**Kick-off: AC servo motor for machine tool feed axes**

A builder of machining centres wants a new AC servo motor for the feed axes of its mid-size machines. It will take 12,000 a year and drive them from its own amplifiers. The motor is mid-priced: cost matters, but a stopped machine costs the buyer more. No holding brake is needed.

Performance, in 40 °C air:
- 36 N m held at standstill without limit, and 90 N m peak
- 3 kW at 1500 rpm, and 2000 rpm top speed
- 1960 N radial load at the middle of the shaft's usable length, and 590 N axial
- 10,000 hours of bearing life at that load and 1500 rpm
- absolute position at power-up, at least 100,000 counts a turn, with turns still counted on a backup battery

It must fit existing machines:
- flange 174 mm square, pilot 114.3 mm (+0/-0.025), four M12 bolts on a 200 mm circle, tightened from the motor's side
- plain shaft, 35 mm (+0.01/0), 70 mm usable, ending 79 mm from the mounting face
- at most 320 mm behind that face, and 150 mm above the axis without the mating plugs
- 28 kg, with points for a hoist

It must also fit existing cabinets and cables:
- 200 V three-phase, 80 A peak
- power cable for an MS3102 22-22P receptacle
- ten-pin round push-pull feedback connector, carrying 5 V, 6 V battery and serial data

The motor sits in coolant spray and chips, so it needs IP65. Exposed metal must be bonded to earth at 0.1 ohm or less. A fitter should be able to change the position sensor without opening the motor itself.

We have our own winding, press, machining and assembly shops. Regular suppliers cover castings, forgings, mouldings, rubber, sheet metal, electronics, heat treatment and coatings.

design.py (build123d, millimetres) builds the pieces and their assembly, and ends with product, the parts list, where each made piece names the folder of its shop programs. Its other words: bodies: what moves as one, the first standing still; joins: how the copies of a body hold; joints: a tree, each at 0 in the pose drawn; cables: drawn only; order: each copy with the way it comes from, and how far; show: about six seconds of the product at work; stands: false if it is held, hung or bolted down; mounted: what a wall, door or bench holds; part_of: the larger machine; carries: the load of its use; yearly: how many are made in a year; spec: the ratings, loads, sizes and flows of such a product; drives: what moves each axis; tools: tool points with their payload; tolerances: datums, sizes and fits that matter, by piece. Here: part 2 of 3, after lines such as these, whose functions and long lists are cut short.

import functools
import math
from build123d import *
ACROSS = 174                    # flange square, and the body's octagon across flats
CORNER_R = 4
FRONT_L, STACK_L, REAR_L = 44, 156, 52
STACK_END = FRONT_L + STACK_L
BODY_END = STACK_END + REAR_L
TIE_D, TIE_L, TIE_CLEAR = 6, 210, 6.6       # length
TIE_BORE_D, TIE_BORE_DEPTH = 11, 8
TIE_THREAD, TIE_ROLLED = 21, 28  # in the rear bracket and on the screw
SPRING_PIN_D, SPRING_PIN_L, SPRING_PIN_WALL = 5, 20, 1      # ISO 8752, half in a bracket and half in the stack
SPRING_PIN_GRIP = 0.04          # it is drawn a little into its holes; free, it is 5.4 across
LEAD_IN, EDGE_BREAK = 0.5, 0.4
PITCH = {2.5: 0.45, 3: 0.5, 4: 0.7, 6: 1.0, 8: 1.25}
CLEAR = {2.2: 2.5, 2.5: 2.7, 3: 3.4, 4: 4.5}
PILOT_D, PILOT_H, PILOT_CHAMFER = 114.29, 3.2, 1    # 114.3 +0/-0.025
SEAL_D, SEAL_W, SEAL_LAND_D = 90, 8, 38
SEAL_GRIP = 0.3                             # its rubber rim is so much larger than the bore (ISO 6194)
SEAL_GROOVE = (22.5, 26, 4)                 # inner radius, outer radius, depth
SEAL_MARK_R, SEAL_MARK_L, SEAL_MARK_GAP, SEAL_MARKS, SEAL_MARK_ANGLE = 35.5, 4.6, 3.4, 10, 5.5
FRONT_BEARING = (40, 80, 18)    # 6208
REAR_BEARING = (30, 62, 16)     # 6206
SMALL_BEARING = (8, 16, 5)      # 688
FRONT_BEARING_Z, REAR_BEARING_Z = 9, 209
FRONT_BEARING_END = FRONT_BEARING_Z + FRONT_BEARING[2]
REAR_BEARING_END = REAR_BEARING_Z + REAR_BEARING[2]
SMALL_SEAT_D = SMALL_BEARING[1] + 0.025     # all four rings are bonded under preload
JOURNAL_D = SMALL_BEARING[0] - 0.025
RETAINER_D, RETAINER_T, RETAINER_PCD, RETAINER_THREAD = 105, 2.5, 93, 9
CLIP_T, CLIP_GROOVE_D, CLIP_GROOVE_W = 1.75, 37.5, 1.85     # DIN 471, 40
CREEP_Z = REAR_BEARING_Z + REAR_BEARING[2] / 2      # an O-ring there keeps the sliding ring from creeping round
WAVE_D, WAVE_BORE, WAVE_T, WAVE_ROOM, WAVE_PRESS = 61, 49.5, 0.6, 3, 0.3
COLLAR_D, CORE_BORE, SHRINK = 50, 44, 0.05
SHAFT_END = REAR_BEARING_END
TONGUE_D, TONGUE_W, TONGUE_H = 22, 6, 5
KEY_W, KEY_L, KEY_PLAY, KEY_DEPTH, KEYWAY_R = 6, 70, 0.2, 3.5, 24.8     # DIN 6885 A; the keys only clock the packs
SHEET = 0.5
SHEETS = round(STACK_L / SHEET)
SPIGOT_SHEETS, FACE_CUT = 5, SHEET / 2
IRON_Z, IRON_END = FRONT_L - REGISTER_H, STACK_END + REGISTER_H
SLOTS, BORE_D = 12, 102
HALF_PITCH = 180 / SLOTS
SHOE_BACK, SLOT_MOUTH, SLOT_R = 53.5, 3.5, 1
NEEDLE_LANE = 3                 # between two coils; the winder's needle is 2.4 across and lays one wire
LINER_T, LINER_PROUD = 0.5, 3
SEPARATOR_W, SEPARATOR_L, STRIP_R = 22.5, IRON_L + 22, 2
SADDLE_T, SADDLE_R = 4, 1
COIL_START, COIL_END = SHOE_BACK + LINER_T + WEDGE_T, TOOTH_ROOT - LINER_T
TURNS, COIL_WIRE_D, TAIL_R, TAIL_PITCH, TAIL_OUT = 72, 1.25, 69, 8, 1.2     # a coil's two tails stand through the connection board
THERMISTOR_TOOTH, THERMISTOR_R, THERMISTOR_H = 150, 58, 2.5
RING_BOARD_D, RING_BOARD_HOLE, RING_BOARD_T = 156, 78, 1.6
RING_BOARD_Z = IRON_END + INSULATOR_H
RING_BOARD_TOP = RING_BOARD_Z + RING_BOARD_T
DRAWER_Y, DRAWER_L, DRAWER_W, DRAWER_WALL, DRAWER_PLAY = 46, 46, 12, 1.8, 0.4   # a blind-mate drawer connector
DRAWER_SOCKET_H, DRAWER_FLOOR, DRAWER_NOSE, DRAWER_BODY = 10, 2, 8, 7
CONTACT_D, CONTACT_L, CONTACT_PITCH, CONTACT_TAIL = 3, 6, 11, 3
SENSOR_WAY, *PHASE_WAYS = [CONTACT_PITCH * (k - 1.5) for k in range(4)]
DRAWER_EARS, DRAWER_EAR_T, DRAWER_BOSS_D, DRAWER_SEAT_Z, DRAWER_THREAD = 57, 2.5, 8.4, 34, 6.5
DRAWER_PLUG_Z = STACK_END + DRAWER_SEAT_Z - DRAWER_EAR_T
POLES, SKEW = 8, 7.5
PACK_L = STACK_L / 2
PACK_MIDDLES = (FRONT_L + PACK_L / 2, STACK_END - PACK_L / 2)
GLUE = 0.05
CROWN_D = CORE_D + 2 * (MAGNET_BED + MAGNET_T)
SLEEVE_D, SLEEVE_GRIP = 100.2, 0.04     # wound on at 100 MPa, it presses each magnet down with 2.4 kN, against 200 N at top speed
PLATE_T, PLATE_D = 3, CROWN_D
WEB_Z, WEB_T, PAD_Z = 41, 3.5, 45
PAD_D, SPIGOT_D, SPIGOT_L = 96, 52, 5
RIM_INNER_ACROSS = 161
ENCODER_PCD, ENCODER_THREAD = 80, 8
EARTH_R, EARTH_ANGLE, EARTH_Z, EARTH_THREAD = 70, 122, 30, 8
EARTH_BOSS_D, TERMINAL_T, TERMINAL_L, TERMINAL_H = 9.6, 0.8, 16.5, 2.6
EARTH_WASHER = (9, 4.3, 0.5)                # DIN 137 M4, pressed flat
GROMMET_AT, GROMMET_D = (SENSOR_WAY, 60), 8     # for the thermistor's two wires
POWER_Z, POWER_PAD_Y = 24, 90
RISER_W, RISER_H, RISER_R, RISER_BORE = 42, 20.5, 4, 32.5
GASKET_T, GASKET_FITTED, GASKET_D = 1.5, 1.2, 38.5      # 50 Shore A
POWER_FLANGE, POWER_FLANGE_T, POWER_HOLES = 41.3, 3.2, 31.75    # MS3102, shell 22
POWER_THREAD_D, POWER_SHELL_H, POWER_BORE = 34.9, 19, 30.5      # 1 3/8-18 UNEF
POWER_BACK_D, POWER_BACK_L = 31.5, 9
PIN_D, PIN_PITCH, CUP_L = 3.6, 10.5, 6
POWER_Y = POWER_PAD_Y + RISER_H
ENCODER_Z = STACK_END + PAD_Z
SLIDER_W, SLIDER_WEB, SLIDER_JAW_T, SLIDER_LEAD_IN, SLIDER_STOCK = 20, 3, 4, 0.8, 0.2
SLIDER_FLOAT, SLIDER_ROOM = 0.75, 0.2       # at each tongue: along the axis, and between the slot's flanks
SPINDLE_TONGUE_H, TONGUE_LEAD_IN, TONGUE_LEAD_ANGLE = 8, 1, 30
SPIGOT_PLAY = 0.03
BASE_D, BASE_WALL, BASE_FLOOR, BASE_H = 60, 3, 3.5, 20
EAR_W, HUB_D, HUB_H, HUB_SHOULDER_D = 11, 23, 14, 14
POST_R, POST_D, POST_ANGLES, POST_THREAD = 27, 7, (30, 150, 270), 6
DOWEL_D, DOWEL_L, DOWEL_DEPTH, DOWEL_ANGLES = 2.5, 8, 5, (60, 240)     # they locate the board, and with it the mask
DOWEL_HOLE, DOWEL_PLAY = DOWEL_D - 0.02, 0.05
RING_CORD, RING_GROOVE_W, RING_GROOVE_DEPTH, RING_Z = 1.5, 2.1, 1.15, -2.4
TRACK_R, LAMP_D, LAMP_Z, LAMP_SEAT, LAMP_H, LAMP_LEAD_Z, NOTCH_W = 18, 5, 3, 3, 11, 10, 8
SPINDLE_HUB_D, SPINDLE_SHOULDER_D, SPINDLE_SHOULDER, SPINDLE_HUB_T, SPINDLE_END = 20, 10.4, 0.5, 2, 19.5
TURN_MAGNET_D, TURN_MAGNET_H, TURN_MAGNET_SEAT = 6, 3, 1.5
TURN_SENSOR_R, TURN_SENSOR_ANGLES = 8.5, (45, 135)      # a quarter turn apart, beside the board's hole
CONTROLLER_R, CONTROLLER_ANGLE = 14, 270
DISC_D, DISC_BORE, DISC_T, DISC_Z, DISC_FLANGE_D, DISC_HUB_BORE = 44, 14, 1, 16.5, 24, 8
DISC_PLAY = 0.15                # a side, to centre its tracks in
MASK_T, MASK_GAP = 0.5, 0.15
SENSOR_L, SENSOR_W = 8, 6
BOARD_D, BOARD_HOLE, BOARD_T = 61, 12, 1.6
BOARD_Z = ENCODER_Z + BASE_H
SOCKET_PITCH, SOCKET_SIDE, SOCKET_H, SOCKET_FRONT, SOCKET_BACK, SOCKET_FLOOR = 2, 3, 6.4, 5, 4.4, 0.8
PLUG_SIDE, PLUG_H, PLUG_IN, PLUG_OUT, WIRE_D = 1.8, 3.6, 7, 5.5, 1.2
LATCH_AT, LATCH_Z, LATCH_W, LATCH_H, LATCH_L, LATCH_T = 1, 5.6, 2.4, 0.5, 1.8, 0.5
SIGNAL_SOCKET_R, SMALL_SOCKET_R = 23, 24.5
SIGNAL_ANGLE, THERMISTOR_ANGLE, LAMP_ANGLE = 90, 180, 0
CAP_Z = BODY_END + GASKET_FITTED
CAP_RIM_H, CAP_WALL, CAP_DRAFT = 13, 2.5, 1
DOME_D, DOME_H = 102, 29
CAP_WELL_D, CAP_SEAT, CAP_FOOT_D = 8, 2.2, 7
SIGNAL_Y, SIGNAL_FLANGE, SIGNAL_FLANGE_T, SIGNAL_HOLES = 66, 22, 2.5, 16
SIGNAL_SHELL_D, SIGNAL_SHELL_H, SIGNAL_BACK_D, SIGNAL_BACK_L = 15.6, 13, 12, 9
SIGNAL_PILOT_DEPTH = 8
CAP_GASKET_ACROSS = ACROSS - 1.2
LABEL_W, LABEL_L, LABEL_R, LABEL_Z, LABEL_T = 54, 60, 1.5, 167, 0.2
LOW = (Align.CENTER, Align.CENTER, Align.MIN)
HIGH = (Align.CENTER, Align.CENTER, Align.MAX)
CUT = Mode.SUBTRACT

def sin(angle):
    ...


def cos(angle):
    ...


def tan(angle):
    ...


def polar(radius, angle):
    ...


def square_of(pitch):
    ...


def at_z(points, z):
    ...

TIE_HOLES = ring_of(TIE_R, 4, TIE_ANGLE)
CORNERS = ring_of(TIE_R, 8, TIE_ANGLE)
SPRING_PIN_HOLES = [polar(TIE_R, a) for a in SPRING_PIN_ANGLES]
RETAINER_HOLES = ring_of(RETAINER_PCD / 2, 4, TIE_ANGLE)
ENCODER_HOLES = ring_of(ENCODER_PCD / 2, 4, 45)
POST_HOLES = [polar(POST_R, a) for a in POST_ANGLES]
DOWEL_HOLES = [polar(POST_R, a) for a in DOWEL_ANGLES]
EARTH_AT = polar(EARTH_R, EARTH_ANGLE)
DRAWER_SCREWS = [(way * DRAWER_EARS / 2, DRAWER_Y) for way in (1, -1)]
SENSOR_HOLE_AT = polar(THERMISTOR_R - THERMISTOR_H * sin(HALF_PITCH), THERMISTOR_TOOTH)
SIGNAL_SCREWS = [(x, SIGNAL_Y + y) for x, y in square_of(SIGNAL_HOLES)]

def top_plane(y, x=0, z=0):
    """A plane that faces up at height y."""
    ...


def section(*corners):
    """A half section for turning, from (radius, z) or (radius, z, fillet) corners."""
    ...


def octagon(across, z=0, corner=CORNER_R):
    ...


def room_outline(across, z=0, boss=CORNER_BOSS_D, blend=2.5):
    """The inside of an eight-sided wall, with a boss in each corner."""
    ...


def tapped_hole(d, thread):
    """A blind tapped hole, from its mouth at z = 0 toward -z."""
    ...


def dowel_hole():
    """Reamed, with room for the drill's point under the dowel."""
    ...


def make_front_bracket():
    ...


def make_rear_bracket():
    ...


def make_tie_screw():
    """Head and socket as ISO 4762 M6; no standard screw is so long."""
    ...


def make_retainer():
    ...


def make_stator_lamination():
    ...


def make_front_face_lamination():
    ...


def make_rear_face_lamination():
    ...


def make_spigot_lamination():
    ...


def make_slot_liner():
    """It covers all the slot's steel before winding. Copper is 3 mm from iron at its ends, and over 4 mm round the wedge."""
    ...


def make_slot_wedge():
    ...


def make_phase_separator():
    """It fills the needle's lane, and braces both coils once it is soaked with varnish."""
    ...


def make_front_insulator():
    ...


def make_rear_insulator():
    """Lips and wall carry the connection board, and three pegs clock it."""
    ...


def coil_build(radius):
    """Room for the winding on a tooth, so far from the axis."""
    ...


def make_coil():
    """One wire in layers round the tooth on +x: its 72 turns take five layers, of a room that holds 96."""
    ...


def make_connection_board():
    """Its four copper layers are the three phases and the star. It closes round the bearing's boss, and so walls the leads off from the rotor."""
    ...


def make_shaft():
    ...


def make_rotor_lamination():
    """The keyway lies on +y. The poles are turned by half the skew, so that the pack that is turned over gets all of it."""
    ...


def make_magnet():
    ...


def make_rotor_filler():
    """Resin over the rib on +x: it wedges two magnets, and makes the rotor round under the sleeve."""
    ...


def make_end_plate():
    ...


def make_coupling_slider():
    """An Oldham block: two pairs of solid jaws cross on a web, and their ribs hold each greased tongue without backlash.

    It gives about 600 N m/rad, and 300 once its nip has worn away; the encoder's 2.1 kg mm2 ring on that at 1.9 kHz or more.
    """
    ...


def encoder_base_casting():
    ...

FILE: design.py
def make_encoder_base():
    c, seat, width, spigot = 0.3, SMALL_SEAT_D / 2, SMALL_BEARING[2], (SPIGOT_D - SPIGOT_PLAY) / 2
    groove = SPIGOT_D / 2 - RING_GROOVE_DEPTH
    with BuildPart() as base:
        add(encoder_base_casting())
        # mounting face, spigot with its O-ring groove, bearing seats, hub and post tops
        revolve(section((0, -7), (ENCODER_PCD, -7), (ENCODER_PCD, 0), (spigot, 0, 0.2), (spigot, RING_Z + RING_GROOVE_W / 2), (groove, RING_Z + RING_GROOVE_W / 2),
                        (groove, RING_Z - RING_GROOVE_W / 2), (spigot, RING_Z - RING_GROOVE_W / 2), (spigot, LEAD_IN - SPIGOT_L), (spigot - LEAD_IN, -SPIGOT_L),
                        (HUB_D / 2 + 1, -SPIGOT_L), (HUB_D / 2 + 1, 0, 0.2), (seat + c, 0), (seat, c), (seat, width, 0.2), (HUB_SHOULDER_D / 2, width),
                        (HUB_SHOULDER_D / 2, HUB_H - width), (seat, HUB_H - width, 0.2), (seat, HUB_H - c), (seat + c, HUB_H), (HUB_D / 2 + 2, HUB_H),
                        (HUB_D / 2 + 2, BASE_H), (BASE_D, BASE_H), (BASE_D, BASE_H + 2), (0, BASE_H + 2)), Axis.Z, mode=CUT)
        with Locations(at_z(ENCODER_HOLES, 0)):
            Cylinder(CLEAR[4] / 2, BASE_FLOOR, align=LOW, mode=CUT)
        with Locations(at_z(POST_HOLES, BASE_H)):
            add(tapped_hole(2.5, POST_THREAD), mode=CUT)
        with Locations(at_z(DOWEL_HOLES, BASE_H)):
            add(dowel_hole(), mode=CUT)
        with Locations((TRACK_R, 0, LAMP_Z)):
            Cylinder(LAMP_D / 2 + GLUE, LAMP_SEAT + 1, align=LOW, mode=CUT)
    return base.part


def spindle_profile():
    r, hub_back = JOURNAL_D / 2, -SPINDLE_SHOULDER
    tip = hub_back - SPINDLE_HUB_T - SPINDLE_TONGUE_H
    return [(r - 0.3, SPINDLE_END), (r, SPINDLE_END - LEAD_IN), (r, 0, 0.2), (SPINDLE_SHOULDER_D / 2, 0), (SPINDLE_SHOULDER_D / 2, hub_back, 0.2),
            (SPINDLE_HUB_D / 2 - 0.3, hub_back), (SPINDLE_HUB_D / 2, hub_back - 0.3), (SPINDLE_HUB_D / 2, tip)]


def make_encoder_spindle():
    tip = spindle_profile()[-1][1]
    with BuildPart() as spindle:
        revolve(section((0, SPINDLE_END), *spindle_profile(), (0, tip)), Axis.Z)
        with BuildSketch(Plane.XZ):     # both sides of the tongue, with its lead-in
            side, root = TONGUE_W / 2, tip + SPINDLE_TONGUE_H
            Polygon((side - TONGUE_LEAD_IN, tip), (SPINDLE_HUB_D, tip), (SPINDLE_HUB_D, root), (side, root), (side, tip + TONGUE_LEAD_IN / tan(TONGUE_LEAD_ANGLE)), align=None)
            mirror(about=Plane.YZ)
        extrude(amount=SPINDLE_HUB_D, both=True, mode=CUT)
        with Locations((0, 0, SPINDLE_END)):
            Cylinder(TURN_MAGNET_D / 2 + GLUE, TURN_MAGNET_SEAT, align=HIGH, mode=CUT)
    return spindle.part


def make_disc_hub():
    bore, nose, back = DISC_HUB_BORE / 2, DISC_BORE / 2 - DISC_PLAY, HUB_H + SPINDLE_SHOULDER
    with BuildPart() as hub:
        revolve(section((bore, SPINDLE_END), (nose - 0.3, SPINDLE_END), (nose, SPINDLE_END - 0.3), (nose, DISC_Z), (DISC_FLANGE_D / 2, DISC_Z), (DISC_FLANGE_D / 2, back),
                        (SPINDLE_SHOULDER_D / 2, back), (SPINDLE_SHOULDER_D / 2, HUB_H), (bore + 0.3, HUB_H), (bore, HUB_H + 0.3)), Axis.Z)
    return hub.part


def make_encoder_board():
    with BuildPart() as board:
        with BuildSketch():
            Circle(BOARD_D / 2)
            Circle(BOARD_HOLE / 2, mode=CUT)
            with Locations(POST_HOLES):
                Circle(CLEAR[2.5] / 2, mode=CUT)
            with Locations(DOWEL_HOLES):
                Circle((DOWEL_D + DOWEL_PLAY) / 2, mode=CUT)
        extrude(amount=BOARD_T)
    return board.part


# ================================================================ cap, connector base, gaskets, label
def cap_solid(inset):
    """The cap's outside, or with its wall as inset, the room in it."""
    rim_h, dome_r = CAP_RIM_H - inset, DOME_D / 2 - inset
    with BuildPart() as solid:
        extrude(octagon(ACROSS - 2 * inset, corner=CORNER_R - inset), rim_h, taper=CAP_DRAFT)
        fillet(solid.edges().group_by(Axis.Z)[-1], 1.5 - inset / 5)
        revolve(section((0, rim_h - 1), (dome_r + 6, rim_h - 1), (dome_r + 6, rim_h), (dome_r, rim_h, 1.5 + inset), (dome_r - 1, DOME_H - inset, 5 - inset),
                        (0, DOME_H - inset)), Axis.Z)   # dome over the encoder
    return solid.part


def make_cap():
    under = CAP_RIM_H - CAP_WALL
    with BuildPart() as cap:
        add(cap_solid(0))
        add(cap_solid(CAP_WALL), mode=CUT)
        # screw wells, whose feet limit the gasket's squeeze
        with Locations(at_z(CORNERS, 0)):
            Cone(CAP_WELL_D / 2 + 2, CAP_WELL_D / 2 + 2.2, under + 1, align=LOW)
            Cylinder(CAP_FOOT_D / 2, GASKET_FITTED, align=HIGH)
        with Locations(at_z(CORNERS, CAP_SEAT)):
            Cone(CAP_WELL_D / 2 - 0.1, CAP_WELL_D / 2 + 0.1, CAP_RIM_H - CAP_SEAT, align=LOW, mode=CUT)
            Cylinder(CLEAR[4] / 2, CAP_SEAT + GASKET_FITTED, align=HIGH, mode=CUT)
        # seat of the signal receptacle
        with Locations(at_z(SIGNAL_SCREWS, under + 1)):
            Cone(2.3, 2.45, SIGNAL_PILOT_DEPTH, align=HIGH)
        with Locations(at_z(SIGNAL_SCREWS, CAP_RIM_H)):
            Cone(0.84, 0.9, SIGNAL_PILOT_DEPTH, align=HIGH, mode=CUT)
        with Locations((0, SIGNAL_Y, CAP_RIM_H)):
            Cylinder(SIGNAL_BACK_D / 2 + 0.15, CAP_WALL, align=HIGH, mode=CUT)
    return cap.part


def make_cap_gasket():
    with BuildPart() as gasket:
        with BuildSketch():
            add(octagon(CAP_GASKET_ACROSS))
            add(room_outline(RIM_INNER_ACROSS, boss=CAP_FOOT_D + 6.6), mode=CUT)
            with Locations(CORNERS):
                Circle(CAP_FOOT_D / 2, mode=CUT)
        extrude(amount=GASKET_T)
    return gasket.part


def make_connector_base():
    """It is screwed down metal to metal; a gasket lies in a recess in each face, inside the screws."""
    waist = RISER_BORE / 2 - 0.35
    with BuildPart() as riser:
        with BuildSketch():
            RectangleRounded(RISER_W + 0.6, RISER_W + 0.6, RISER_R)
        extrude(amount=RISER_H, taper=1.2)
        with BuildPart(mode=CUT):
            revolve(section((0, 0), (GASKET_D / 2 + 0.2, 0), (GASKET_D / 2 + 0.1, GASKET_FITTED, 0.2), (RISER_BORE / 2, GASKET_FITTED), (waist, RISER_H / 2), (0, RISER_H / 2)), Axis.Z)
            with Locations(square_of(POWER_HOLES)):
                Cone(CLEAR[3] / 2 + 0.4, CLEAR[3] / 2, RISER_H / 2, align=LOW)
            mirror(about=Plane.XY.offset(RISER_H / 2))
    return riser.part


def make_connector_gasket():
    with BuildPart() as gasket:
        with BuildSketch():
            Circle(GASKET_D / 2)
            Circle(RISER_BORE / 2, mode=CUT)
        extrude(amount=GASKET_T)
    return gasket.part


def make_label():
    with BuildPart() as label:
        with BuildSketch():
            RectangleRounded(LABEL_W, LABEL_L, LABEL_R)
        extrude(amount=LABEL_T)
    return label.part


# ================================================================ bought parts
def make_shaft_seal():
    """Its face lies at z = 0; rim and lips are drawn a little into the bore and the shaft."""
    r, lip, (groove_in, groove_out, groove_depth) = (SEAL_D + SEAL_GRIP) / 2, SEAL_LAND_D / 2 - 0.15, SEAL_GROOVE
    band_in, band_out = SEAL_MARK_R - SEAL_MARK_L / 2, SEAL_MARK_R + SEAL_MARK_L / 2
    with BuildPart() as seal:
        revolve(section((r, 0, 0.8), (r, SEAL_W - 0.8), (r - 0.4, SEAL_W), (r - 2.5, SEAL_W), (r - 2.5, 2.5), (groove_out + 2, 2.5), (groove_out + 2, groove_depth + 1.5),
                        (lip + 2, groove_depth + 1.5), (lip, 3.4), (lip + 1.2, 1.8), (lip, 0.2), (lip + 0.4, -0.2), (groove_in, -0.2, 0.8),
                        (groove_in, groove_depth, 1), (groove_out, groove_depth, 1), (groove_out, 0, 0.6),
                        (band_in, 0), (band_in, 0.35), (band_out, 0.35), (band_out, 0)), Axis.Z)
        with BuildSketch():
            with PolarLocations(SEAL_MARK_R, SEAL_MARKS, SEAL_MARK_ANGLE):
                with GridLocations(0, SEAL_MARK_GAP, 1, 2):
                    Rectangle(SEAL_MARK_L + 0.6, 1)
        extrude(amount=0.5)
    return seal.part


def make_inner_ring(bore, outside, width):
    ball, pitch = 0.3 * (outside - bore), (bore + outside) / 4
    with BuildPart() as ring:
        revolve(section((bore / 2, 0, 1), (pitch - 0.3 * ball, 0), (pitch - 0.3 * ball, width), (bore / 2, width, 1)), Axis.Z)
        with Locations((0, 0, width / 2)):
            Torus(pitch, ball / 2 + 0.04, mode=CUT)
    return ring.part


def make_outer_ring(bore, outside, width):
    """With its balls and its two seals."""
    ball, pitch = 0.3 * (outside - bore), (bore + outside) / 4
    land, lip = pitch + 0.35 * ball, pitch - 0.3 * ball + 0.15
    with BuildPart() as ring:
        revolve(section((outside / 2, 0, 1), (outside / 2, width, 1), (land, width), (land, width - 0.5), (lip, width - 0.5), (lip, width - 1.5), (land, width - 1.5),
                        (land, 1.5), (lip, 1.5), (lip, 0.5), (land, 0.5), (land, 0)), Axis.Z)
        with Locations((0, 0, width / 2)):
            with PolarLocations(pitch, 9, 20):
                Sphere(ball / 2, rotation=(0, 0, 180))
    return ring.part


def make_tube(outside, bore, length):
    with BuildPart() as tube:
        with BuildSketch():
            Circle(outside / 2)
            Circle(bore / 2, mode=CUT)
        extrude(amount=length)
    return tube.part


def make_circlip():
    r = CLIP_GROOVE_D / 2
    with BuildPart() as clip:
        with BuildSketch():
            with Locations((0, -1.1)):
                Circle(r + 3.3)
            with Locations([(way * 4, r + 2.5) for way in (1, -1)]):
                Circle(3.2)
            Circle(r, mode=CUT)
            with Locations((0, r)):
                Rectangle(2.4, 14, mode=CUT)
            with Locations([(way * 4.2, r + 2.8) for way in (1, -1)]):
                Circle(1.25, mode=CUT)
        extrude(amount=CLIP_T)
    return clip.part


def make_wave_spring():
    """Four waves, drawn a little into the ring and the shoulder that they press on."""
    rise, steps = (WAVE_ROOM + WAVE_PRESS - WAVE_T) / 2, 12
    with BuildPart() as wave:
        for k in range(steps + 1):
            angle = 90 * k / steps
            with BuildSketch(Plane.XZ.rotated((0, 0, angle))):
                with Locations(((WAVE_D + WAVE_BORE) / 4, WAVE_ROOM / 2 + rise * cos(4 * angle))):
                    Rectangle((WAVE_D - WAVE_BORE) / 2, WAVE_T)
        loft(ruled=True)
    with BuildPart() as spring:
        with PolarLocations(0, 4):
            add(wave.part)
    return spring.part


def make_key():
    with BuildPart() as key:
        with BuildSketch():
            SlotOverall(KEY_L, KEY_W, rotation=90)
        extrude(amount=KEY_W)
    return key.part


def make_dowel():
    with BuildPart() as dowel:
        Cylinder(DOWEL_D / 2, DOWEL_L, align=LOW)
        chamfer(dowel.edges().filter_by(GeomType.CIRCLE), 0.25)
    return dowel.part


def make_spring_pin():
    r, lead = (SPRING_PIN_D + SPRING_PIN_GRIP) / 2, 1
    with BuildPart() as pin:
        revolve(section((r - SPRING_PIN_WALL, 0), (r - 0.3, 0), (r, lead), (r, SPRING_PIN_L - lead), (r - 0.3, SPRING_PIN_L), (r - SPRING_PIN_WALL, SPRING_PIN_L)), Axis.Z)
        with Locations((r, 0, 0)):
            Box(2 * r, 0.3, SPRING_PIN_L, align=LOW, mode=CUT)
    return pin.part


def make_turn_magnet():
    with BuildPart() as magnet:
        Cylinder(TURN_MAGNET_D / 2, TURN_MAGNET_H, align=LOW)
    return magnet.part


def make_cap_screw():
    d, length, head, key = 4, 10, 7, 3     # ISO 4762 M4x10
    with BuildPart() as screw:
        revolve(section((0, d), (head / 2 - d / 10, d), (head / 2, d * 0.9), (head / 2, 0), (d / 2, 0), (d / 2, 0.6 * PITCH[d] - length),
                        (d / 2 - 0.6 * PITCH[d], -length), (0, -length)), Axis.Z)
        with BuildSketch(Plane.XY.offset(d)):
            RegularPolygon(key / 2, 6, major_radius=False)
        extrude(amount=-0.55 * d, mode=CUT)
    return screw.part


def make_pan_screw(d, length):
    head, high = {2.2: (4.2, 1.8), 2.5: (5, 2.1), 3: (5.6, 2.4), 4: (8, 3.1)}[d]
    tip = (0.2, 0.8 * d) if d not in PITCH else (0.38 * d, 0.12 * d)
    with BuildPart() as screw:
        revolve(section((0, high), (head / 2, high, high * 0.55), (head / 2, 0), (d / 2, 0), (d / 2, tip[1] - length), (tip[0], -length), (0, -length)), Axis.Z)
        with BuildSketch(Plane.XY.offset(high)):
            Rectangle(0.55 * head, 0.12 * head)
            Rectangle(0.12 * head, 0.55 * head)
        extrude(amount=-0.55 * high, mode=CUT)
    return screw.part


def make_o_ring(bore, cord):
    with BuildPart() as ring:
        Torus((bore + cord) / 2, cord / 2)
    return ring.part


def make_power_receptacle():
    top, neck = POWER_FLANGE_T + POWER_SHELL_H, POWER_THREAD_D / 2 - 0.9
    with BuildPart() as shell:
        with BuildSketch():
            RectangleRounded(POWER_FLANGE, POWER_FLANGE, RISER_R)
            with Locations(square_of(POWER_HOLES)):
                Circle(CLEAR[3] / 2 - 0.1, mode=CUT)
        extrude(amount=POWER_FLANGE_T)
        chamfer(shell.faces().sort_by(Axis.Z)[-1].outer_wire().edges(), 0.4)
        revolve(section((0, -POWER_BACK_L), (POWER_BACK_D / 2 - 0.5, -POWER_BACK_L), (POWER_BACK_D / 2, 0.5 - POWER_BACK_L), (POWER_BACK_D / 2, 1), (neck, 1),
                        (neck, POWER_FLANGE_T + 1.5), (POWER_THREAD_D / 2, POWER_FLANGE_T + 2.4), (POWER_THREAD_D / 2, top - 0.9), (neck, top),
                        (POWER_BORE / 2, top), (POWER_BORE / 2, POWER_FLANGE_T), (0, POWER_FLANGE_T)), Axis.Z)
        with Locations((0, POWER_BORE / 2, POWER_FLANGE_T)):     # polarising key
            Box(3, 3, POWER_SHELL_H - 1.5, align=LOW)
        with Locations(square_of(PIN_PITCH)):
            Cylinder(PIN_D / 2, 2 * top, mode=CUT)
    return shell.part


def make_power_pin():
    tip, r = POWER_FLANGE_T + POWER_SHELL_H - 1, PIN_D / 2
    with BuildPart() as pin:
        revolve(section((0, tip), (r, tip, r - 0.2), (r, -POWER_BACK_L), (3, -POWER_BACK_L), (3, -POWER_BACK_L - CUP_L), (0, -POWER_BACK_L - CUP_L)), Axis.Z)
    return pin.part


def make_signal_receptacle():
    top = SIGNAL_FLANGE_T + SIGNAL_SHELL_H
    with BuildPart() as shell:
        with BuildSketch():
            RectangleRounded(SIGNAL_FLANGE, SIGNAL_FLANGE, 3)
            with Locations(square_of(SIGNAL_HOLES)):
                Circle(CLEAR[2.2] / 2, mode=CUT)
        extrude(amount=SIGNAL_FLANGE_T)
        revolve(section((0, -SIGNAL_BACK_L), (SIGNAL_BACK_D / 2, -SIGNAL_BACK_L, 0.5), (SIGNAL_BACK_D / 2, 1), (SIGNAL_SHELL_D / 2, 1), (SIGNAL_SHELL_D / 2, top - 6),
                        (SIGNAL_SHELL_D / 2 - 0.7, top - 6), (SIGNAL_SHELL_D / 2 - 0.7, top - 4), (SIGNAL_SHELL_D / 2, top - 4), (SIGNAL_SHELL_D / 2, top, 0.6),
                        (SIGNAL_BACK_D / 2, top), (SIGNAL_BACK_D / 2, top - 9), (0, top - 9)), Axis.Z)
        with BuildSketch():     # groove for its O-ring
            Circle(8.8)
            Circle(6.7, mode=CUT)
        extrude(amount=RING_GROOVE_DEPTH, mode=CUT)
        with Locations([(2.2 * (k - (count - 1) / 2), y, top - 9) for y, count in ((-2.4, 3), (0, 4), (2.4, 3)) for k in range(count)]):
            Cylinder(0.4, 6, align=LOW)
        with Locations((0, SIGNAL_BACK_D / 2, top - 9)):
            Box(1.6, 1.6, 8, align=LOW)
    return shell.part


def make_socket(ways):
    """Molex DuraClik 502352 side-entry header; its mouth faces +x."""
    width = SOCKET_PITCH * (ways - 1)
    with BuildPart() as socket:
        with Locations(((SOCKET_FRONT - SOCKET_BACK) / 2, 0, 0)):
            Box(SOCKET_FRONT + SOCKET_BACK, width + 2 * SOCKET_SIDE, SOCKET_H, align=LOW)
        with Locations((SOCKET_FRONT, 0, SOCKET_FLOOR)):
            Box(2 * PLUG_IN, width + 2 * PLUG_SIDE, PLUG_H, align=LOW, mode=CUT)
            Box(2 * PLUG_IN, LATCH_W, LATCH_Z - SOCKET_FLOOR, align=LOW, mode=CUT)
        with Locations((LATCH_AT - LATCH_L / 2 - 0.05, 0, SOCKET_FLOOR)):   # window for the plug's latch
            Box(LATCH_L + 0.2, LATCH_W, SOCKET_H, align=LOW, mode=CUT)
    return socket.part


def make_plug(ways):
    """Molex DuraClik ISL 560123 plug, drawn in one with its retainer and contacts"""
    width, length, middle = SOCKET_PITCH * (ways - 1), PLUG_IN + PLUG_OUT, SOCKET_FRONT + (PLUG_OUT - PLUG_IN) / 2
    with BuildPart() as plug:
        with Locations((middle, 0, SOCKET_FLOOR)):
            Box(length, width + 2 * PLUG_SIDE, PLUG_H, align=LOW)
            Box(length, LATCH_W, LATCH_Z - SOCKET_FLOOR, align=LOW)
        with Locations((middle - 1, 0, SOCKET_FLOOR + PLUG_H)):     # room under the latch
            Box(length, LATCH_W, LATCH_Z - LATCH_T - SOCKET_FLOOR - PLUG_H, align=LOW, mode=CUT)
        with BuildSketch(Plane.XZ):
            Polygon((LATCH_AT - LATCH_L, LATCH_Z), (LATCH_AT, LATCH_Z), (LATCH_AT, LATCH_Z + LATCH_H), (LATCH_AT - 0.3, LATCH_Z + LATCH_H), align=None)
        extrude(amount=LATCH_W / 2, both=True)
    return plug.part


def make_lamp():
    with BuildPart() as lamp:
        revolve(section((0, 0), (LAMP_D / 2, 0), (LAMP_D / 2, LAMP_H, LAMP_D / 2 - 0.4), (0, LAMP_H)), Axis.Z)
        with Locations((LAMP_D / 2, 0, LAMP_LEAD_Z - LAMP_Z)):
            Box(3, 3, 2)
    return lamp.part


def make_chip(length, width, height):
    with BuildPart() as chip:
        Box(length, width, height, align=LOW)
    return chip.part


def make_grommet():
    r, bore, web = GROMMET_D / 2, WIRE_D, WEB_T
    with BuildPart() as grommet:
        revolve(section((bore, -1.2), (r - 0.5, -1.2), (r + 0.5, 0), (r, 0), (r, web), (r + 1, web), (r + 1, web + 1.2, 0.6), (bore, web + 1.2)), Axis.Z)
    return grommet.part


def make_ring_terminal():
    with BuildPart() as terminal:
        with BuildSketch():
            Circle(4.5)
            Rectangle(9, 4.4, align=(Align.MIN, Align.CENTER))
            Circle(2.15, mode=CUT)
        extrude(amount=TERMINAL_T)
        with Locations(Location((TERMINAL_L, 0, TERMINAL_H), (0, 90, 0))):
            Cylinder(2.8, 9, align=HIGH)
    return terminal.part


def drawer_nose(play):
    """The outline by which plug and socket meet; one cut corner keys it."""
    with BuildSketch() as outline:
        Rectangle(DRAWER_L - 2 * DRAWER_WALL - play, DRAWER_W - 2 * DRAWER_WALL - play)
        chamfer(outline.vertices().sort_by_distance((-DRAWER_L, DRAWER_W, 0))[0], 2)
    return outline.sketch


def make_stator_socket():
    with BuildPart() as socket:
        Box(DRAWER_L, DRAWER_W, DRAWER_SOCKET_H, align=LOW)
        with BuildSketch(Plane.XY.offset(DRAWER_FLOOR)):
            add(drawer_nose(0))
        extrude(amount=DRAWER_SOCKET_H, mode=CUT)
        chamfer(socket.faces().sort_by(Axis.Z)[-1].inner_wires()[0].edges(), 1)
        with Locations([(x, 0, -CONTACT_TAIL) for x in PHASE_WAYS]):
            Cylinder(CONTACT_D / 2, CONTACT_TAIL + DRAWER_FLOOR + CONTACT_L, align=LOW)
        with Locations([(SENSOR_WAY, y, DRAWER_FLOOR) for y in (-1.5, 1.5)]):
            Cylinder(0.5, CONTACT_L, align=LOW)
    return socket.part


def make_stator_plug():
    with BuildPart() as plug:
        with BuildSketch():
            add(drawer_nose(DRAWER_PLAY))
        extrude(amount=-DRAWER_NOSE)
        chamfer(plug.edges().group_by(Axis.Z)[0], LEAD_IN)
        Box(DRAWER_L, DRAWER_W, DRAWER_BODY, align=LOW)
        with BuildSketch():
            SlotCenterToCenter(DRAWER_EARS, DRAWER_BOSS_D)
            with GridLocations(DRAWER_EARS, 0, 2, 1):
                Circle(CLEAR[3] / 2, mode=CUT)
        extrude(amount=DRAWER_EAR_T)
        with Locations([(x, 0, 0) for x in PHASE_WAYS]):
            Cylinder(CONTACT_D / 2, DRAWER_NOSE, align=HIGH, mode=CUT)
        with Locations([(SENSOR_WAY, y, 0) for y in (-1.5, 1.5)]):
            Cylinder(0.5, DRAWER_NOSE, align=HIGH, mode=CUT)
    return plug.part


# ================================================================ places
AXIS_HEIGHT = ACROSS / 2
MOTOR = Location(Plane(origin=(0, 0, AXIS_HEIGHT), x_dir=(-1, 0, 0), z_dir=(0, 1, 0)))
TEETH = [360 / SLOTS * k for k in range(SLOTS)]
SLOT_ANGLES = [a + HALF_PITCH for a in TEETH]
MAGNET_ROWS = tuple(zip(PACK_MIDDLES, (SKEW / 2, -SKEW / 2)))
FLIP = Rot(0, 180, 0)


def place(x=0, y=0, z=0, angle=0):
    """A place in the motor; angle turns it about the axis."""
    return MOTOR * Rot(0, 0, angle) * Pos(x, y, z)


def on_top(y, z):
    return MOTOR * top_plane(y, z=z).location


def coil_end(radius):
    return IRON_END + SADDLE_T + coil_build(radius)


def on_coil(radius, angle):
    return place(radius, 0, coil_end(radius), angle) * Rot(0, -HALF_PITCH, 0)


def on_earth_boss(lift):
    return place(EARTH_R, 0, STACK_END + EARTH_Z - lift, EARTH_ANGLE) * Rot(0, 0, 90) * FLIP


def on_board(radius, angle):
    return place(radius, 0, BOARD_Z + BOARD_T, angle)


if __name__ == "__main__":
    stator_sheet, rotor_sheet, magnet, plate = make_stator_lamination(), make_rotor_lamination(), make_magnet(), make_end_plate()

    spigot_sheet, filler, key = make_spigot_lamination(), make_rotor_filler(), make_key()
    liner, wedge, separator, coil = make_slot_liner(), make_slot_wedge(), make_phase_separator(), make_coil()
    tie_screw, m4_screw, spring_pin, dowel, gasket, pin = make_tie_screw(), make_cap_screw(), make_spring_pin(), make_dowel(), make_connector_gasket(), make_power_pin()
    power_screw, plug_screw, board_screw, tapping_screw = make_pan_screw(3, 30), make_pan_screw(3, 8), make_pan_screw(2.5, 6), make_pan_screw(2.2, 9.5)
    small_inner, small_outer = make_tube(10.6, SMALL_BEARING[0], SMALL_BEARING[2]), make_tube(SMALL_BEARING[1], 11, SMALL_BEARING[2])
    small_bearings = (ENCODER_Z, ENCODER_Z + HUB_H - SMALL_BEARING[2])
    small_socket, small_plug, turn_sensor = make_socket(2), make_plug(2), make_chip(2.4, 2.9, 1.1)
    mask_z = ENCODER_Z + DISC_Z + DISC_T + MASK_GAP
    assembly = Compound(children=[
        place() * make_front_bracket(),  # Front bracket-1
        place(z=STACK_END) * make_rear_bracket(),  # Rear bracket-1
        *[place(z=z + SHEET * k) * spigot_sheet for z in (IRON_Z, STACK_END + FACE_CUT) for k in range(SPIGOT_SHEETS)],  # Spigot lamination
        place(z=FRONT_L - FACE_CUT) * make_front_face_lamination(),  # Front face lamination-1
        place(z=STACK_END + FACE_CUT - SHEET) * make_rear_face_lamination(),  # Rear face lamination-1
        *[place(z=FRONT_L - FACE_CUT + SHEET * k) * stator_sheet for k in range(1, SHEETS)],  # Stator lamination
        *[place(z=IRON_Z, angle=a) * liner for a in SLOT_ANGLES],  # Slot liner
        place(z=IRON_Z) * FLIP * make_front_insulator(),  # Front insulator-1
        place(z=IRON_END) * make_rear_insulator(),  # Rear insulator-1
        *[place(z=IRON_Z, angle=a) * coil for a in TEETH],  # Coil
        *[place(COIL_START + SEPARATOR_W / 2, -NEEDLE_LANE / 2, FRONT_L + PACK_L, a) * Rot(-90, 0, 90) * separator for a in SLOT_ANGLES],  # Phase separator
        *[place(SHOE_BACK + LINER_T, 0, FRONT_L + PACK_L, a) * Rot(0, 90, 0) * wedge for a in SLOT_ANGLES],  # Slot wedge
        on_coil(THERMISTOR_R, THERMISTOR_TOOTH) * make_chip(3, 8, THERMISTOR_H),  # Thermistor-1
        place(z=RING_BOARD_Z) * make_connection_board(),  # Connection board-1
        place(0, DRAWER_Y, RING_BOARD_TOP) * make_stator_socket(),  # Stator socket-1
        place(0, DRAWER_Y, DRAWER_PLUG_Z) * make_stator_plug(),  # Stator plug-1
        *[place(*p, DRAWER_PLUG_Z) * FLIP * plug_screw for p in DRAWER_SCREWS],  # Plug screw
        *[place(*p, TIE_BORE_DEPTH) * FLIP * tie_screw for p in TIE_HOLES],  # Tie screw
        *[place(*p, z - SPRING_PIN_L / 2) * spring_pin for z in (FRONT_L, STACK_END) for p in SPRING_PIN_HOLES],  # Spring pin
        place() * make_shaft(),  # Shaft-1
        *[on_top(CORE_BORE / 2 - KEY_DEPTH, z) * key for z in PACK_MIDDLES],  # Key
        *[place(z=FRONT_L + SHEET * k) * rotor_sheet for k in range(SHEETS // 2)],  # Rotor lamination
        *[place(z=FRONT_L + SHEET * (k + 1)) * FLIP * rotor_sheet for k in range(SHEETS // 2, SHEETS)],  # Rotor lamination
        *[place(z=z, angle=turn + 360 / POLES * (k + 0.5)) * magnet for z, turn in MAGNET_ROWS for k in range(POLES)],  # Magnet
        *[place(z=z, angle=turn + 360 / POLES * k) * filler for z, turn in MAGNET_ROWS for k in range(POLES)],  # Rotor filler
        *[place(z=z) * plate for z in (FRONT_L - PLATE_T, STACK_END)],  # Rotor end plate
        place(z=FRONT_L - PLATE_T) * make_tube(SLEEVE_D, CROWN_D - SLEEVE_GRIP, STACK_L + 2 * PLATE_T),  # Rotor sleeve-1
        place(z=FRONT_BEARING_Z) * make_inner_ring(*FRONT_BEARING),  # Front bearing inner ring-1
        place(z=FRONT_BEARING_Z) * make_outer_ring(*FRONT_BEARING),  # Front bearing outer ring-1
        place(z=REAR_BEARING_Z) * make_inner_ring(*REAR_BEARING),  # Rear bearing inner ring-1
        place(z=REAR_BEARING_Z) * make_outer_ring(*REAR_BEARING),  # Rear bearing outer ring-1
        place(z=FRONT_BEARING_END) * make_retainer(),  # Bearing retainer-1
        *[place(*p, FRONT_BEARING_END + RETAINER_T) * m4_screw for p in RETAINER_HOLES],  # Retainer screw
        place(z=FRONT_BEARING_Z - CLIP_T) * make_circlip(),  # Circlip-1
        place(z=REAR_BEARING_END) * make_wave_spring(),  # Wave spring-1
        place(z=CREEP_Z) * make_o_ring(61.5, RING_CORD),  # Bearing O-ring-1
        place(z=-PILOT_H) * make_shaft_seal(),  # Shaft seal-1
        on_earth_boss(0) * make_ring_terminal(),  # Earth terminal-1
        on_earth_boss(TERMINAL_T) * make_tube(*EARTH_WASHER),  # Earth washer-1
        on_earth_boss(TERMINAL_T + EARTH_WASHER[2]) * make_pan_screw(4, 8),  # Earth screw-1
        place(*GROMMET_AT, STACK_END + WEB_Z) * make_grommet(),  # Grommet-1
        *[on_top(y - (GASKET_T + GASKET_FITTED) / 2, STACK_END + POWER_Z) * gasket for y in (POWER_PAD_Y + GASKET_FITTED, POWER_Y)],  # Connector gasket
        on_top(POWER_PAD_Y, STACK_END + POWER_Z) * make_connector_base(),  # Connector base-1
        on_top(POWER_Y, STACK_END + POWER_Z) * make_power_receptacle(),  # Power receptacle-1
        *[on_top(POWER_Y, STACK_END + POWER_Z) * Pos(*p) * pin for p in square_of(PIN_PITCH)],  # Power pin
        *[on_top(POWER_Y + POWER_FLANGE_T, STACK_END + POWER_Z) * Pos(*p) * power_screw for p in square_of(POWER_HOLES)],  # Connector screw
        place(z=SHAFT_END + TONGUE_H + SLIDER_FLOAT + SLIDER_WEB / 2) * make_coupling_slider(),  # Coupling slider-1
        place(z=ENCODER_Z) * make_encoder_base(),  # Encoder base-1
        place(z=ENCODER_Z + RING_Z) * make_o_ring(49.5, RING_CORD),  # Encoder O-ring-1
        *[place(*p, ENCODER_Z + BASE_FLOOR) * m4_screw for p in ENCODER_HOLES],  # Encoder screw
        *[place(z=z) * small_inner for z in small_bearings],  # Encoder bearing inner ring
        *[place(z=z) * small_outer for z in small_bearings],  # Encoder bearing outer ring
        place(z=ENCODER_Z) * make_encoder_spindle(),  # Encoder spindle-1
        place(z=ENCODER_Z + SPINDLE_END - TURN_MAGNET_SEAT) * make_turn_magnet(),  # Turn magnet-1
        place(z=ENCODER_Z) * make_disc_hub(),  # Disc hub-1
        place(z=ENCODER_Z + DISC_Z) * make_tube(DISC_D, DISC_BORE, DISC_T),  # Code disc-1
        place(TRACK_R, 0, ENCODER_Z + LAMP_Z) * make_lamp(),  # Encoder lamp-1
        place(TRACK_R, 0, mask_z) * make_chip(SENSOR_W, SENSOR_W, MASK_T),  # Mask-1
        place(TRACK_R, 0, mask_z + MASK_T) * make_chip(SENSOR_W, SENSOR_L, BOARD_Z - mask_z - MASK_T),  # Light sensor-1
        place(z=BOARD_Z) * make_encoder_board(),  # Encoder board-1
        *[on_board(TURN_SENSOR_R, a) * turn_sensor for a in TURN_SENSOR_ANGLES],  # Turn sensor
        on_board(CONTROLLER_R, CONTROLLER_ANGLE) * make_chip(5, 5, 0.9),  # Encoder controller-1
        *[place(*p, BOARD_Z - DOWEL_DEPTH) * dowel for p in DOWEL_HOLES],  # Dowel
        *[place(*p, BOARD_Z + BOARD_T) * board_screw for p in POST_HOLES],  # Board screw
        on_board(SIGNAL_SOCKET_R, SIGNAL_ANGLE) * make_socket(8),  # Signal socket-1
        on_board(SIGNAL_SOCKET_R, SIGNAL_ANGLE) * make_plug(8),  # Signal plug-1
        on_board(SMALL_SOCKET_R, THERMISTOR_ANGLE) * small_socket,  # Thermistor socket-1
        on_board(SMALL_SOCKET_R, THERMISTOR_ANGLE) * small_plug,  # Thermistor plug-1
        on_board(SMALL_SOCKET_R, LAMP_ANGLE) * small_socket,  # Lamp socket-1
        on_board(SMALL_SOCKET_R, LAMP_ANGLE) * small_plug,  # Lamp plug-1
        place(z=CAP_Z - (GASKET_T + GASKET_FITTED) / 2) * make_cap_gasket(),  # Cap gasket-1
        place(z=CAP_Z) * make_cap(),  # Cap-1
        *[place(*p, CAP_Z + CAP_SEAT) * m4_screw for p in CORNERS],  # Cap screw
        place(0, SIGNAL_Y, CAP_Z + CAP_RIM_H) * make_signal_receptacle(),  # Signal receptacle-1
        place(0, SIGNAL_Y, CAP_Z + CAP_RIM_H + RING_GROOVE_DEPTH / 2) * make_o_ring(14, RING_CORD),  # Signal O-ring-1
        *[place(*p, CAP_Z + CAP_RIM_H + SIGNAL_FLANGE_T) * tapping_screw for p in SIGNAL_SCREWS],  # Signal screw
        on_top(ACROSS / 2, LABEL_Z) * make_label(),  # Label-1
    ])


# ================================================================ wiring
LEAD_D, LEAD_BEND = 3.8, 12     # 4 mm2, 200 C
SENSOR_LEAD_D, SENSOR_BEND = 1.5, 4.6
WIRE_BEND, WIRE_LAYER = 3.8, WIRE_D + 0.1
WIRE_Z = BOARD_Z + BOARD_T + SOCKET_FLOOR + PLUG_H / 2
SIGNAL_PLUG_END, SMALL_PLUG_END = (r + SOCKET_FRONT + PLUG_OUT for r in (SIGNAL_SOCKET_R, SMALL_SOCKET_R))
RISE_R = 42                     # there the wires rise to their plugs, inside the dome
CUP_Y = POWER_Y - POWER_BACK_L - CUP_L
CUP_FRONT, CUP_BACK = STACK_END + POWER_Z - PIN_PITCH / 2, STACK_END + POWER_Z + PIN_PITCH / 2
PHASE_CUPS = ((-PIN_PITCH / 2, CUP_BACK), (PIN_PITCH / 2, CUP_BACK), (PIN_PITCH / 2, CUP_FRONT))
EARTH_CUP = (-PIN_PITCH / 2, CUP_FRONT)
ENTRY_Y, ENTRY_Z = DRAWER_Y + DRAWER_W / 2, DRAWER_PLUG_Z + DRAWER_BODY / 2


def world(x, y, z):
    return [round(-x, 3), round(z, 3), round(AXIS_HEIGHT + y, 3)]


def station(point, way):
    return ["stator", world(*point), [round(v, 4) for v in (-way[0], way[2], way[1])]]


def cable(d, colour, through):
    return {"d": d, "finish": f"{colour} plastic", "through": through}


def run(corners, bend):
    """Straight stretches between the corners, with a bend of that radius in each."""
    points = [Vector(c) for c in corners]
    ways = [(b - a).normalized() for a, b in zip(points, points[1:])]
    stations = [(points[0], ways[0])]
    for corner, before, after in zip(points[1:], ways, ways[1:]):
        reach = bend * tan(before.get_angle(after) / 2)
        stations += [(corner - before * reach, before), (corner + after * reach, after)]
    return [station(tuple(p), tuple(w)) for p, w in stations + [(points[-1], ways[-1])]]


def from_cup(x, z):
    """Down through the window; a lead from a front cup leans back, clear of the connection board's rim."""
    lean = [(1.5 * x, RING_BOARD_D / 2 + 1, RING_BOARD_TOP + 4.5)] if z == CUP_FRONT else []
    return [(x, CUP_Y, z), (x, CUP_Y - 3.5, z), *lean]


def phase_lead(cup, way):
    """45 long and nearly straight, held at both ends."""
    return run([*from_cup(*cup), (way, ENTRY_Y + 5, ENTRY_Z), (way, ENTRY_Y, ENTRY_Z)], LEAD_BEND)


def earth_lead():
    barrel = [(EARTH_AT[0] + out * sin(EARTH_ANGLE), EARTH_AT[1] - out * cos(EARTH_ANGLE), STACK_END + EARTH_Z - TERMINAL_H) for out in (TERMINAL_L + 4, TERMINAL_L)]
    return run([*from_cup(*EARTH_CUP), *barrel], LEAD_BEND)


def signal_wire(k):
    """The eight wires lie two abreast in a loop, so that the cap can be lifted and laid aside before they are unplugged."""
    layer, side = k // 2, 1 if k % 2 else -1
    x, y, start = SOCKET_PITCH * (3.5 - k), RISE_R - side, CAP_Z + CAP_RIM_H - SIGNAL_BACK_L
    cup, z = (2.2 * (1.5 - layer), SIGNAL_Y + side), start - WIRE_BEND - 0.2 - WIRE_LAYER * layer
    loop = [cup, (34, SIGNAL_Y + side), (64 + side, 36), (64 + side, -5 - side), (54 - side, -5 - side), (54 - side, 25), (38, y), (x, y)]
    return run([(*cup, start), *at_z(loop, z), (x, y, WIRE_Z), (x, SIGNAL_PLUG_END, WIRE_Z)], WIRE_BEND)


def thermistor_lead():
    """From the coil through the connection board to the two signal contacts of the stator's socket."""
    z, end = RING_BOARD_TOP + SENSOR_BEND, -DRAWER_L / 2
    return run([(*SENSOR_HOLE_AT, coil_end(THERMISTOR_R) + THERMISTOR_H * cos(HALF_PITCH)), (*SENSOR_HOLE_AT, z), (end - 6, DRAWER_Y, z), (end, DRAWER_Y, z)], SENSOR_BEND)


def sensor_wire(side):
    """From the stator's plug through the web, round the encoder's ear, to its board."""
    x, y = SENSOR_WAY + side * WIRE_D / 2, side * SOCKET_PITCH / 2
    through, rise = (x, GROMMET_AT[1]), (-RISE_R, y)
    loop = at_z([through, (-45, 48), (-58, 16), rise], BODY_END + side * WIRE_LAYER / 2)
    return run([(x, ENTRY_Y, ENTRY_Z), (*through, ENTRY_Z), *loop, (*rise, WIRE_Z), (-SMALL_PLUG_END, y, WIRE_Z)], SENSOR_BEND)


def lamp_wire(side):
    """Out through the notch in the encoder's base, and up to its board."""
    y, z = side * SOCKET_PITCH / 2, ENCODER_Z + LAMP_LEAD_Z
    return run([(TRACK_R + LAMP_D / 2 + 1.5, y, z), (RISE_R, y, z), (RISE_R, y, WIRE_Z), (SMALL_PLUG_END, y, WIRE_Z)], SENSOR_BEND)


# ================================================================ product
def copies(name, count, first=1):
    return [f"{name}-{k}" for k in range(first, first + count)]


def made(name, material, finish, **more):
    return {name: {"folder": name.lower().replace(" ", "_"), "material": material, "finish": finish, **more}}


def bought(name, what, material=None, finish=None, grams=None, **more):
    return {name: {k: v for k, v in {"bought": what, "material": material, "finish": finish, "grams": grams, **more}.items() if v is not None}}


def tie_thread(male, at, start, end):
    return {"male": male, "d": TIE_D, "pitch": PITCH[TIE_D], "from": [*at, start], "to": [*at, end]}


def held(d, z, size, angle=0):
    """A diameter about the axis and its band: an ISO class on the size as drawn, or (nominal size, lower deviation, upper deviation)."""
    band = size if isinstance(size, str) else [round(size[0] + off - d, 3) for off in size[1:]]
    return {"at": [round(v, 3) for v in (*polar(d / 2, angle), z)], "size": band}


def put(names, way=None, travel=None, **more):
    return {"put": [names] if isinstance(names, str) else names, **({"from": way, "travel": travel} if way else {}), **more}


def stacked(sheets):
    return [put(sheets[0]), *[put(sheet, BEHIND, 2) for sheet in sheets[1:]]]


def joined(sheets, how):
    return [[a, b, how] for a, b in zip(sheets, sheets[1:])]


def outward(angle):
    return [round(-cos(angle), 4), 0, round(sin(angle), 4)]


AHEAD, BEHIND, ABOVE = [0, -1, 0], [0, 1, 0], [0, 0, 1]
STATOR_SHEETS = [*copies("Spigot lamination", SPIGOT_SHEETS), "Front face lamination-1", *copies("Stator lamination", SHEETS - 1), "Rear face lamination-1",
                 *copies("Spigot lamination", SPIGOT_SHEETS, SPIGOT_SHEETS + 1)]
ROTOR_SHEETS = copies("Rotor lamination", SHEETS)
PACKS = ROTOR_SHEETS[:SHEETS // 2], ROTOR_SHEETS[SHEETS // 2:]
COILS, LINERS, WEDGES, SEPARATORS = (copies(name, SLOTS) for name in ("Coil", "Slot liner", "Slot wedge", "Phase separator"))
MAGNETS, FILLERS = copies("Magnet", 2 * POLES), copies("Rotor filler", 2 * POLES)
DRAWER_UNIT = "blind-mate drawer connector, 3 x 50 A 600 V and 2 signal pins, floating contacts, 150 C"
POWER_UNIT = "MS3102 22-22P power receptacle, 4 pins, 46 A 500 V, IP67"

product = {
    "name": "AC servo motor, 174 mm flange, 36 N m",
    "yearly": 12000,
    "pieces": {
        # Both brackets are heat treated to T6 before they are machined
        # The front one is black like the body; only its flange face, pilot and bores are bare
        **made("Front bracket", "aluminium A356", "aluminium", inside="black paint"),
        **made("Rear bracket", "aluminium A356", "black paint", threads=[tie_thread(False, p, 0, TIE_THREAD) for p in TIE_HOLES]),
        **made("Tie screw", "bolt steel 23MnB4", "blackened steel", threads=[tie_thread(True, (0, 0), -TIE_L, TIE_ROLLED - TIE_L)]),
        # The sheets are varnished steel; the outside is painted once they are stacked and wound
        **made("Stator lamination", "electrical steel M400-50A", "black paint"),
        **made("Front face lamination", "electrical steel M400-50A", "steel"),
        **made("Rear face lamination", "electrical steel M400-50A", "steel"),
        **made("Spigot lamination", "electrical steel M400-50A", "steel"),
        **made("Slot liner", "PET", "white plastic"),
        **made("Slot wedge", "PET", "#e8dfc0 plastic"),
        **made("Phase separator", "felt", "white plastic"),
        **made("Front insulator", "PBT-GF30 V0", "#e8dfc0 plastic"),
        **made("Rear insulator", "PBT-GF30 V0", "#e8dfc0 plastic"),
        **made("Connection board", "FR4", "green"),
        **made("Shaft", "steel C45", "steel"),
        **made("Rotor lamination", "electrical steel M400-50A", "steel"),
        **made("Rotor end plate", "stainless steel 304", "stainless steel"),
        **made("Bearing retainer", "structural steel S355", "zinc steel"),
        **made("Connector base", "aluminium A380", "black paint"),
        **made("Connector gasket", "rubber NBR", "black rubber"),
        # The slider is a bearing grade with PTFE
        **made("Coupling slider", "PPS-GF40", "#5a4632 plastic"),
        **made("Encoder base", "aluminium A380", "aluminium"),
        **made("Encoder spindle", "stainless steel 303", "stainless steel"),
        **made("Disc hub", "stainless steel 303", "stainless steel"),
        **made("Encoder board", "FR4", "green"),
        **made("Cap gasket", "rubber NBR", "black rubber"),
        **made("Cap", "PA6-GF30", "#c8202c plastic"),
        **made("Label", "PET", "#ead800 plastic"),
        # Only the wire is bought: the coils are wound on the stack, and each is drawn as one solid
        **bought("Coil", f"enamelled copper winding wire {COIL_WIRE_D} mm, class 200, {TURNS} turns, 5 A", "copper", "copper", 312),
        **bought("Magnet", "sintered NdFeB N38SH arc magnet 33 x 6.5 x 77.5, nickel plated", "NdFeB", "nickel", 99),
        **bought("Rotor filler", "glass-filled epoxy resin, 155 C", "epoxy", "grey plastic", 8),
        **bought("Rotor sleeve", "carbon fibre banding tape in epoxy resin, 155 C, wound on under tension", "carbon fibre", "dark grey plastic", 32),
        **bought("Thermistor", "NTC winding thermistor 10k, 200 C, reinforced insulation, with leads", "epoxy", "blue plastic", 0.2),
        **bought("Stator socket", f"socket of a {DRAWER_UNIT}", "PPS-GF40", "black plastic", 8),
        **bought("Stator plug", f"plug of a {DRAWER_UNIT}", "PPS-GF40", "black plastic", 14),
        **bought("Front bearing inner ring", "sealed deep-groove ball bearing 6208-2RS, 40 x 80 x 18", "bearing steel 100Cr6", "steel", 110),
        **bought("Front bearing outer ring", "sealed deep-groove ball bearing 6208-2RS, 40 x 80 x 18", "bearing steel 100Cr6", "steel", 260),
        **bought("Rear bearing inner ring", "sealed deep-groove ball bearing 6206-2RS, 30 x 62 x 16", "bearing steel 100Cr6", "steel", 60),
        **bought("Rear bearing outer ring", "sealed deep-groove ball bearing 6206-2RS, 30 x 62 x 16", "bearing steel 100Cr6", "steel", 140),
        **bought("Encoder bearing inner ring", "BEARING 688"),
        **bought("Encoder bearing outer ring", "BEARING 688"),
        **bought("Circlip", "circlip DIN 471 40 x 1.75", "spring steel", "blackened steel", 6, flexible=True),
        **bought("Wave spring", "wave spring washer 61 x 49.5 x 0.6 for a 6206 bearing, 4.5 high when free, 180 N at 3", "spring steel", "blackened steel", 4.7, flexible=True),
        **bought("Key", f"parallel key DIN 6885 A 6 x 6 x {KEY_L}", "steel C45", "steel", 19),
        # A seal so wide for its shaft is moulded to order
        **bought("Shaft seal", "rotary shaft seal 38 x 90 x 8, NBR on a steel case, with garter spring", "rubber NBR", "black rubber", 55),
        **bought("Spring pin", f"slotted spring pin ISO 8752 {SPRING_PIN_D} x {SPRING_PIN_L}, bright", "spring steel", "steel", 1.9),
        **bought("Dowel", f"ISO2338 {DOWEL_D}x{DOWEL_L}"),
        **bought("Retainer screw", "ISO4762 M4x10", finish="blackened steel"),
        **bought("Encoder screw", "ISO4762 M4x10", finish="blackened steel"),
        **bought("Cap screw", "ISO4762 M4x10", finish="blackened steel"),
        **bought("Earth screw", "ISO7045 M4x8"),
        **bought("Earth washer", "DIN137 M4"),
        **bought("Connector screw", "ISO7045 M3x30", finish="blackened steel"),
        **bought("Plug screw", "ISO7045 M3x8"),
        **bought("Board screw", "ISO7045 M2.5x6"),
        **bought("Signal screw", "TAPPING 2.2x9.5"),
        **bought("Encoder O-ring", f"ORING 49.5x{RING_CORD}"),
        **bought("Bearing O-ring", f"ORING 61.5x{RING_CORD}"),
        **bought("Signal O-ring", f"ORING 14x{RING_CORD}"),
        **bought("Earth terminal", "crimp ring terminal M4, 4 to 6 mm2", "copper", "tin", 1.5),
        **bought("Grommet", f"slit rubber grommet for a hole of {GROMMET_D} in a wall of {WEB_T}", "rubber NBR", "black rubber", 0.4),
        **bought("Power receptacle", POWER_UNIT, "aluminium", "black paint", 40),
        **bought("Power pin", POWER_UNIT, "brass", "silver", 4),
        **bought("Signal receptacle", "round signal receptacle, 10 pins, 3 A, IP67", "PBT-GF30", "black plastic", 7),
        # Eleven Gray-coded tracks name each half line of the 1024, and the sine track is split 128 ways: 131,072 counts, known at power-up
        **bought("Code disc", "chrome-on-glass absolute code disc 44 x 14 x 1, 11 Gray-code tracks and a sine track of 1024 lines", "glass", "clear", 3.4),
        **bought("Mask", "chrome-on-glass slit mask 6 x 6 x 0.5, 12 tracks", "glass", "clear", 0.05),
        **bought("Light sensor", "17 bit absolute optical encoder chip, 11 Gray-code and differential sine and cosine cells, lamp control, SPI, 5 V, 125 C, 8 x 6",
                 "epoxy", "black plastic", 0.2),
        **bought("Encoder lamp", "collimated infrared LED 850 nm, 20 mA, 125 C, with leads", "epoxy", "black plastic", 0.4),
        **bought("Turn magnet", f"sintered NdFeB N35SH disc {TURN_MAGNET_D} x {TURN_MAGNET_H}, magnetised across, 150 C", "NdFeB", "nickel", 0.6),
        **bought("Turn sensor", "micropower magnetic latch (TMR), 125 C, SOT-23", "epoxy", "black plastic", 0.01),
        **bought("Encoder controller", "low-power microcontroller, SPI and serial port, 125 C, 5 x 5", "epoxy", "black plastic", 0.06),
        **bought("Signal socket", "Molex DuraClik header 502352-0800, 8 pins, 3 A, 125 C", "high-temperature polyamide", "white plastic", 1),
        **bought("Signal plug", "Molex DuraClik ISL plug 560123-0800 with retainer, 8 pins, 3 A, 125 C", "PBT", "white plastic", 1),
        **bought("Thermistor socket", "Molex DuraClik header 502352-0200, 2 pins, 3 A, 125 C", "high-temperature polyamide", "white plastic", 0.4),
        **bought("Thermistor plug", "Molex DuraClik ISL plug 560123-0200 with retainer, 2 pins, 3 A, 125 C", "PBT", "white plastic", 0.3),
        **bought("Lamp socket", "Molex DuraClik header 502352-0200, 2 pins, 3 A, 125 C", "high-temperature polyamide", "white plastic", 0.4),
        **bought("Lamp plug", "Molex DuraClik ISL plug 560123-0200 with retainer, 2 pins, 3 A, 125 C", "PBT", "white plastic", 0.3),
    },
